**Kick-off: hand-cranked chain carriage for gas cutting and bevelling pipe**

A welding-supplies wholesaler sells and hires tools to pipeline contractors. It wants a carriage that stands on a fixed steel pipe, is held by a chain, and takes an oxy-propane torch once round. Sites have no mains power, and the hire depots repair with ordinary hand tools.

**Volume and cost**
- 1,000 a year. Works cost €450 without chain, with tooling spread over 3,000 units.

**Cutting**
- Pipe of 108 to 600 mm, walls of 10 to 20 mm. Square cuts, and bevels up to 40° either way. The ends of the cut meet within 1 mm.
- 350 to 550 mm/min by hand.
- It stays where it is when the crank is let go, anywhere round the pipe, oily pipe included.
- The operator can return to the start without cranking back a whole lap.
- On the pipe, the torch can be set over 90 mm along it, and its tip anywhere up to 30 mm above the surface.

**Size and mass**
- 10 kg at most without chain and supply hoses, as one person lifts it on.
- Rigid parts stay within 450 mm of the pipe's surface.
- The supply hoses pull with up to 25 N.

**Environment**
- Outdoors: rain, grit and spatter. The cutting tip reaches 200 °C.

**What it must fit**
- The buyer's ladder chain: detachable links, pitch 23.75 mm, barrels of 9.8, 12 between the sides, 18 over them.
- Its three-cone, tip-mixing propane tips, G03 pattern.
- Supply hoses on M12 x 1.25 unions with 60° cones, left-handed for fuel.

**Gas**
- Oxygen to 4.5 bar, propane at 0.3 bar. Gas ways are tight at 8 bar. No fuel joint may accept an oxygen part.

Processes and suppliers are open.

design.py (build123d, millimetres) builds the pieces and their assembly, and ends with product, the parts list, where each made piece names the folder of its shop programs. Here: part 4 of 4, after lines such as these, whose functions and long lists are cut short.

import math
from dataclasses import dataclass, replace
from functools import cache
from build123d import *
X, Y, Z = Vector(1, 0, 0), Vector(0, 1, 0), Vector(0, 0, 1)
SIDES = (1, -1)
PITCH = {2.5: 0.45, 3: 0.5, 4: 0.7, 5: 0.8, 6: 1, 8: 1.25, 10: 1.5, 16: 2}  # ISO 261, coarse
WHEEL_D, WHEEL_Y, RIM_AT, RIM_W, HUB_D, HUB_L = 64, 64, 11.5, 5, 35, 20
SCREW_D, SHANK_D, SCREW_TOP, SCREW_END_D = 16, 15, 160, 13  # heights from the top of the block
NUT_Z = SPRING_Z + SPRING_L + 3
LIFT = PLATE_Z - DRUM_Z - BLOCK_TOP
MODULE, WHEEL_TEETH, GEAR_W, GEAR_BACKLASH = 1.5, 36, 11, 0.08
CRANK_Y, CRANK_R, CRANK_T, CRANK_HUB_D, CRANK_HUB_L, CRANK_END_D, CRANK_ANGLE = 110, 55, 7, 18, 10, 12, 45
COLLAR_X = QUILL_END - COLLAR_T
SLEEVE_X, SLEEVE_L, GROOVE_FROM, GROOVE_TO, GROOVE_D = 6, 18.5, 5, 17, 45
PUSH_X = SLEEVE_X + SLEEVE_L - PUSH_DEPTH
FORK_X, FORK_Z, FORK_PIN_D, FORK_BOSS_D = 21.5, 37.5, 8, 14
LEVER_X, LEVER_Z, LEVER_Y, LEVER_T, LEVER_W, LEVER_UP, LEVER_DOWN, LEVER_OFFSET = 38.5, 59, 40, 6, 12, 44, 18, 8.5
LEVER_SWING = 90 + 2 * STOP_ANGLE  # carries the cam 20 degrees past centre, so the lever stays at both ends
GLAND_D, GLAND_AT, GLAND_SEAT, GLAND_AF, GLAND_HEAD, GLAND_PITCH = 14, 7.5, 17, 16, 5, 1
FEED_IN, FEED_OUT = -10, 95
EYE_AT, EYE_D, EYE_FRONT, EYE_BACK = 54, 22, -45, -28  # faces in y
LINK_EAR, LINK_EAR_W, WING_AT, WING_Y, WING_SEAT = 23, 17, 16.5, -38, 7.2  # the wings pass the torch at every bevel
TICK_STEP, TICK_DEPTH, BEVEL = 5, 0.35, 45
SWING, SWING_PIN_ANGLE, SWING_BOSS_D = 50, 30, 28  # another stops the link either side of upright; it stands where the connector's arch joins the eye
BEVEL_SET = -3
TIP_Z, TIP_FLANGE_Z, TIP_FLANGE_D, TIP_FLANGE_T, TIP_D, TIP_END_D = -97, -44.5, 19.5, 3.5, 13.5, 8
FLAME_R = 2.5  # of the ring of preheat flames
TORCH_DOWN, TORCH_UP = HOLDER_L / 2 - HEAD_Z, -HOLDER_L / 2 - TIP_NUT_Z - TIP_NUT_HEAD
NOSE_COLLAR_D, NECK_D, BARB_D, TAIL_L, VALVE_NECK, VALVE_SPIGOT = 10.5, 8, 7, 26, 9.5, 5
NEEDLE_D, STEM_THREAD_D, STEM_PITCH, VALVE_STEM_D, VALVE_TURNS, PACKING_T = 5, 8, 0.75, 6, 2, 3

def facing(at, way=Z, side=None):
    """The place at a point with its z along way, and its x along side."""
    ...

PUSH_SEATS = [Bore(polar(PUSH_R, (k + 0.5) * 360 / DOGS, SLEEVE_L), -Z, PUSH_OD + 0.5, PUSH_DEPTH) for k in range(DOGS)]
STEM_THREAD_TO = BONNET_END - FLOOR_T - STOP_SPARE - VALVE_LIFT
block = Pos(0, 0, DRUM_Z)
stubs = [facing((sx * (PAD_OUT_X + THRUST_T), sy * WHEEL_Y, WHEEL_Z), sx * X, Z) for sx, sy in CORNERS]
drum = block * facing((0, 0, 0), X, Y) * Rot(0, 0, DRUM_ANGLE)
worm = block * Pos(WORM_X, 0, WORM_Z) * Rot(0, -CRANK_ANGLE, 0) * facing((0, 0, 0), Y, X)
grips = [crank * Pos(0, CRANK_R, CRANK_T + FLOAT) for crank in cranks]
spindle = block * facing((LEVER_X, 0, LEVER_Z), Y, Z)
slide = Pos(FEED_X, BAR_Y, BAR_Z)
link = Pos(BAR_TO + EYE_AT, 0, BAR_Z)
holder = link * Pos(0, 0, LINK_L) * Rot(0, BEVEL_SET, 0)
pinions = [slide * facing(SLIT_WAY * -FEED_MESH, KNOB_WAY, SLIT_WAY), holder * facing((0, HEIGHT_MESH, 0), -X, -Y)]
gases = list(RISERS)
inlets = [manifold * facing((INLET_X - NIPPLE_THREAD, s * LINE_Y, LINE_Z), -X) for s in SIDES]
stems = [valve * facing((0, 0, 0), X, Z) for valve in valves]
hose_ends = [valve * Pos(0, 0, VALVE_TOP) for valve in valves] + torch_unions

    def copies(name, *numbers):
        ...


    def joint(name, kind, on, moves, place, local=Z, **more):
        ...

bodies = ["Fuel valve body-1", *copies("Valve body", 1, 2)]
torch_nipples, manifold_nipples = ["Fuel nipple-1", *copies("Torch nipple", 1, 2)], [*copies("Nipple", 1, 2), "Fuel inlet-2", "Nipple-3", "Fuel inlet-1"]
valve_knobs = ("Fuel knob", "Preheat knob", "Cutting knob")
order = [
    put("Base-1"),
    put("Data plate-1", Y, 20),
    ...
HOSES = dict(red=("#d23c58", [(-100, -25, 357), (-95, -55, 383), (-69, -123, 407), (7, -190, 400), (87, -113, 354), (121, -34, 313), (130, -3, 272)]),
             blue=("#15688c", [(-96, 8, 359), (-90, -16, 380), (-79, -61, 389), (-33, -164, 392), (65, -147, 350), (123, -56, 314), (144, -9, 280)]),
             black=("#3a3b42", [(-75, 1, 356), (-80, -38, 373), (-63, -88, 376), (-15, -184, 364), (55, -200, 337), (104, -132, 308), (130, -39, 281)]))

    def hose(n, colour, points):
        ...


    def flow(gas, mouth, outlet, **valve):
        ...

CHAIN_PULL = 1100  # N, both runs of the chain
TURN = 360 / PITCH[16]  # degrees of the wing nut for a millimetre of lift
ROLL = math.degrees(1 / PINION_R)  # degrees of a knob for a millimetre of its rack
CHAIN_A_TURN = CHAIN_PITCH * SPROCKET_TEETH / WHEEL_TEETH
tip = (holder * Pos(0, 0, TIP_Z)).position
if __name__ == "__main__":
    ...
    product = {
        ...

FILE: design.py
        "joins": [
            *[[f"Drive rivet-{n}", "Base-1", "press"] for n in (1, 2, 3, 4)],
            # the bushes are sold 0.04 oversize for bores of H7, and are drawn at their size after pressing
            *[[f"Wheel bush-{n}", f"Wheel-{n}", "press"] for n in (1, 2, 3, 4)],
            *[[f"Worm bush-{n}", f"Worm plate-{n}", "press"] for n in (1, 2)],
            *[[f"Locating pin-{n}", piece, "press"] for n in (1, 2, 3, 4) for piece in ("Gear block-1", f"Worm plate-{(n + 1) // 2}")],
            *[[f"Cross pin-{n}", piece, "press"] for n, hub in enumerate(("Worm-1", "Crank-1", "Crank-2"), 1) for piece in ("Worm shaft-1", hub)],
            *[[f"Clutch dog-{n}", "Clutch sleeve-1", "press"] for n in (1, 2, 3)],
            *[["Locating pin-5", piece, "press"] for piece in ("Top plate-1", "Manifold-1")],
            ["Screw pin-1", "Gear block-1", "press"],
            *[["Fork pin-1", piece, "press"] for piece in ("Clutch plate-1", "Lever plate-1")],
            ["Lever boss-1", "Lever plate-1", "press"],
            ["Stop pin-1", "Cam spindle-1", "press"],
            ["Limit pin-1", "Torch holder-1", "press"],
            ["Limit pin-2", "Connector-1", "press"],
            ["Spring collar-1", "Quill-1", "press"],
            # these are silver-brazed by torch, not soft-soldered
            *[[name, "Torch head-1", "solder"] for name in (*copies("Gas tube", 1, 2, 3), *torch_nipples)],
            *[[name, "Mixer-1", "solder"] for name in copies("Gas tube", 1, 2, 3)],
            *[[name, "Manifold-1", "solder"] for name in manifold_nipples],
            *[[f"Valve tail-{n}", name, "solder"] for n, name in enumerate(bodies, 1)],
            # each ferrule is crimped on the hose, whose wall of 3 it squeezes to 2.5 on the tail's ridges
            *[[f"Ferrule-{n}", f"Hose tail-{n}", "crimp"] for n in range(1, 7)],
        ],
        "joints": [
            *[joint(f"wheel {n}", "hinge", "frame", f"wheel {n}", place * Pos(0, 0, HUB_L / 2)) for n, place in enumerate(stubs, 1)],
            joint("tension", "slide", "frame", "block", block, range=[0, LIFT]),
            joint("wing nut", "screw", "block", "wing nut", facing((0, 0, NUT_Z + 9), -Z), pitch=PITCH[SCREW_D], range=[0, LIFT * TURN]),
            joint("crank", "hinge", "block", "worm", worm),
            *[joint(f"grip {n}", "hinge", "worm", f"grip {n}", place * Pos(0, 0, -CRANK_T / 2)) for n, place in enumerate(grips, 1)],
            joint("drum", "hinge", "block", "drum", drum),
            joint("clutch lever", "hinge", "block", "lever", spindle * Pos(0, 0, LEVER_Y - 12), range=[0, LEVER_SWING], holds_by=["Cam spindle-1", "Fork-1"]),
            joint("fork", "hinge", "block", "fork", block * facing((FORK_X, 0, FORK_Z), -Y), range=[0, 5.7]),
            joint("clutch", "slide", "drum", "sleeve", drum * Pos(0, 0, SLEEVE_X), range=[0, 4.6]),
            joint("freewheel", "hinge", "drum", "sprocket", drum, after={"clutch lever": LEVER_SWING}),
            joint("feed", "slide", "frame", "bar", slide, X, range=[FEED_IN, FEED_OUT], holds_by=["Slide housing-1", "Cross bar-1"]),
            joint("feed knob", "hinge", "frame", "feed knob", pinions[0] * Pos(0, 0, GLAND_SEAT), range=[-FEED_OUT * ROLL, -FEED_IN * ROLL]),
            # cuts need 43 degrees of swing at most
            joint("swing", "hinge", "bar", "link", link * Pos(0, (EYE_FRONT + EYE_BACK) / 2, 0), Y, range=[-SWING, SWING], after={"feed knob": -80 * ROLL}, holds_by=["Connector-1", "Link-1"]),
            joint("bevel", "hinge", "link", "holder", holder * Pos(0, WING_Y, 0), Y, range=[-BEVEL - BEVEL_SET, BEVEL - BEVEL_SET], after={"feed knob": -80 * ROLL}, holds_by=["Link-1", "Torch holder-1"]),
            joint("height", "slide", "holder", "torch", holder, range=[TORCH_DOWN, TORCH_UP], holds_by=["Torch holder-1", "Torch barrel-1"]),
            joint("height knob", "hinge", "holder", "height knob", pinions[1] * Pos(0, 0, GLAND_SEAT), range=[TORCH_DOWN * ROLL, TORCH_UP * ROLL], after={"feed knob": -80 * ROLL, "bevel": -BEVEL - BEVEL_SET},
                  holds_by=["Torch holder-1", "Torch barrel-1"]),
            # a valve shuts on its seat, and opens until the stem's shoulder meets the packing nut
            *[joint(name.lower(), "screw", "frame", name.lower(), place * Pos(0, 0, STEM_THREAD_TO - 5), pitch=STEM_PITCH, range=[0, 360 * VALVE_TURNS]) for name, place in zip(valve_knobs, stems)],
        ],
        "stops": [
            {"joint": "tension", "at": 0, "between": ["Gear block-1", "Stop ring-1"]},
            {"joint": "tension", "at": LIFT, "between": ["Gear block-1", "Top plate-1"]},
            {"joint": "clutch lever", "at": 0, "between": ["Stop pin-1", "Gear block-1"]},
            {"joint": "clutch lever", "at": LEVER_SWING, "between": ["Stop pin-1", "Gear block-1"]},
            {"joint": "feed", "at": FEED_IN, "between": ["Cross bar-1", "Gib-1"]},
            {"joint": "feed", "at": FEED_OUT, "between": ["Cross bar-1", "Gib-1"]},
            *[{"joint": "swing", "at": s * SWING, "between": ["Limit pin-2", "Link-1"]} for s in SIDES],
            *[{"joint": "bevel", "at": s * BEVEL - BEVEL_SET, "between": ["Limit pin-1", "Link-1"]} for s in SIDES],
            {"joint": "height", "at": TORCH_DOWN, "between": ["Torch head-1", "Torch holder-1"]},
            {"joint": "height", "at": TORCH_UP, "between": ["Tip nut-1", "Torch holder-1"]},
            *[{"joint": name.lower(), "at": 360 * VALVE_TURNS, "between": [f"Valve stem-{n}", f"Packing nut-{n}"]} for n, name in enumerate(valve_knobs, 1)],
        ],
        "couples": [
            {"follows": "drum", "drive": "crank", "ratio": 1 / WHEEL_TEETH, "between": ["Worm wheel-1", "Worm-1"]},
            {"follows": "feed", "drive": "feed knob", "ratio": -1 / ROLL, "between": ["Cross bar-1", "Pinion-1"]},
            {"follows": "height", "drive": "height knob", "ratio": 1 / ROLL, "between": ["Torch rack-1", "Pinion-2"]},
        ],
        "followers": [
            {"joint": "tension", "between": ["Wing nut-1", "Spring seat-2"], "toward": -1},
            {"joint": "fork", "between": ["Fork-1", "Cam spindle-1"], "toward": -1},
            {"joint": "clutch", "between": ["Clutch sleeve-1", "Fork-1"], "toward": -1},
        ],
        "springs": [{"copy": f"Clutch spring-{n}", "from": ["sleeve", list((drum * Pos(seat.at.X, seat.at.Y, PUSH_X)).position)], "to": ["drum", list((drum * Pos(seat.at.X, seat.at.Y, COLLAR_X)).position)]}
                    for n, seat in enumerate(PUSH_SEATS, 1)],
        "rolls": {"along": list(Y), "wheels": [[f"wheel {n}", f"Wheel-{n}"] for n in (1, 2, 3, 4)]},
        "cables": [hose(n, *HOSES[gas]) for n, gas in enumerate(gases)],
        "tools": [{"on": "Cutting tip-1", "at": list(tip), "payload_kg": 0}],  # the torch is the whole payload
        "order": order,
        "show": [
            {"move": {"wing nut": 25 * TURN, "clutch lever": LEVER_SWING}, "seconds": 1.5},
            {"move": {"clutch lever": 0, "feed knob": -70 * ROLL}, "seconds": 1},
            {"move": {"bevel": -30 - BEVEL_SET, "height knob": -18 * ROLL}, "seconds": 1},
            {"move": {name.lower(): 360 for name in valve_knobs}, "seconds": 0.7},
            {"move": {"crank": 9 * 360, "roll": 9 * CHAIN_A_TURN}, "seconds": 4, "steady": True},
        ],
        "carries": [{"on": ["Sprocket-1"], "newtons": CHAIN_PULL}],
        "spec": {
            "grams": 10800 - 1900 - 600,
            "hot": {"Cutting tip-1": 200},
            "mates": [["Nipple-3", "M12x1.25"], ["Fuel inlet-1", "M12x1.25 LH"]],
            # the drum's load: carriage and supply hoses hang at the side of a pipe of 108
            "loads": [{"joint": "drum", "newton_metres": 10}, {"in": "Valve body-2", "bar": 8}, {"in": "Manifold-1", "bar": 8}],
            "work": [{"drive": "feed knob", "by": "finger", "out": "feed", "travel": FEED_OUT - FEED_IN, "newtons": 20},
                     {"drive": "wing nut", "by": "hand", "out": "tension", "travel": LIFT, "newtons": CHAIN_PULL}],
            "flows": [*[flow(gas, inlets[gas == "red"], hose_ends[n] * Pos(0, 0, TAIL_L - 2), open={knob.lower(): 360}, shut={knob.lower(): 0}) for n, (gas, knob) in enumerate(zip(gases, valve_knobs))],
                      *[flow(gas, hose_ends[n + 3] * Pos(0, 0, TAIL_L), holder * Pos(0 if gas == "black" else FLAME_R, 0, TIP_Z + 2)) for n, gas in enumerate(gases)]],
        },
    }
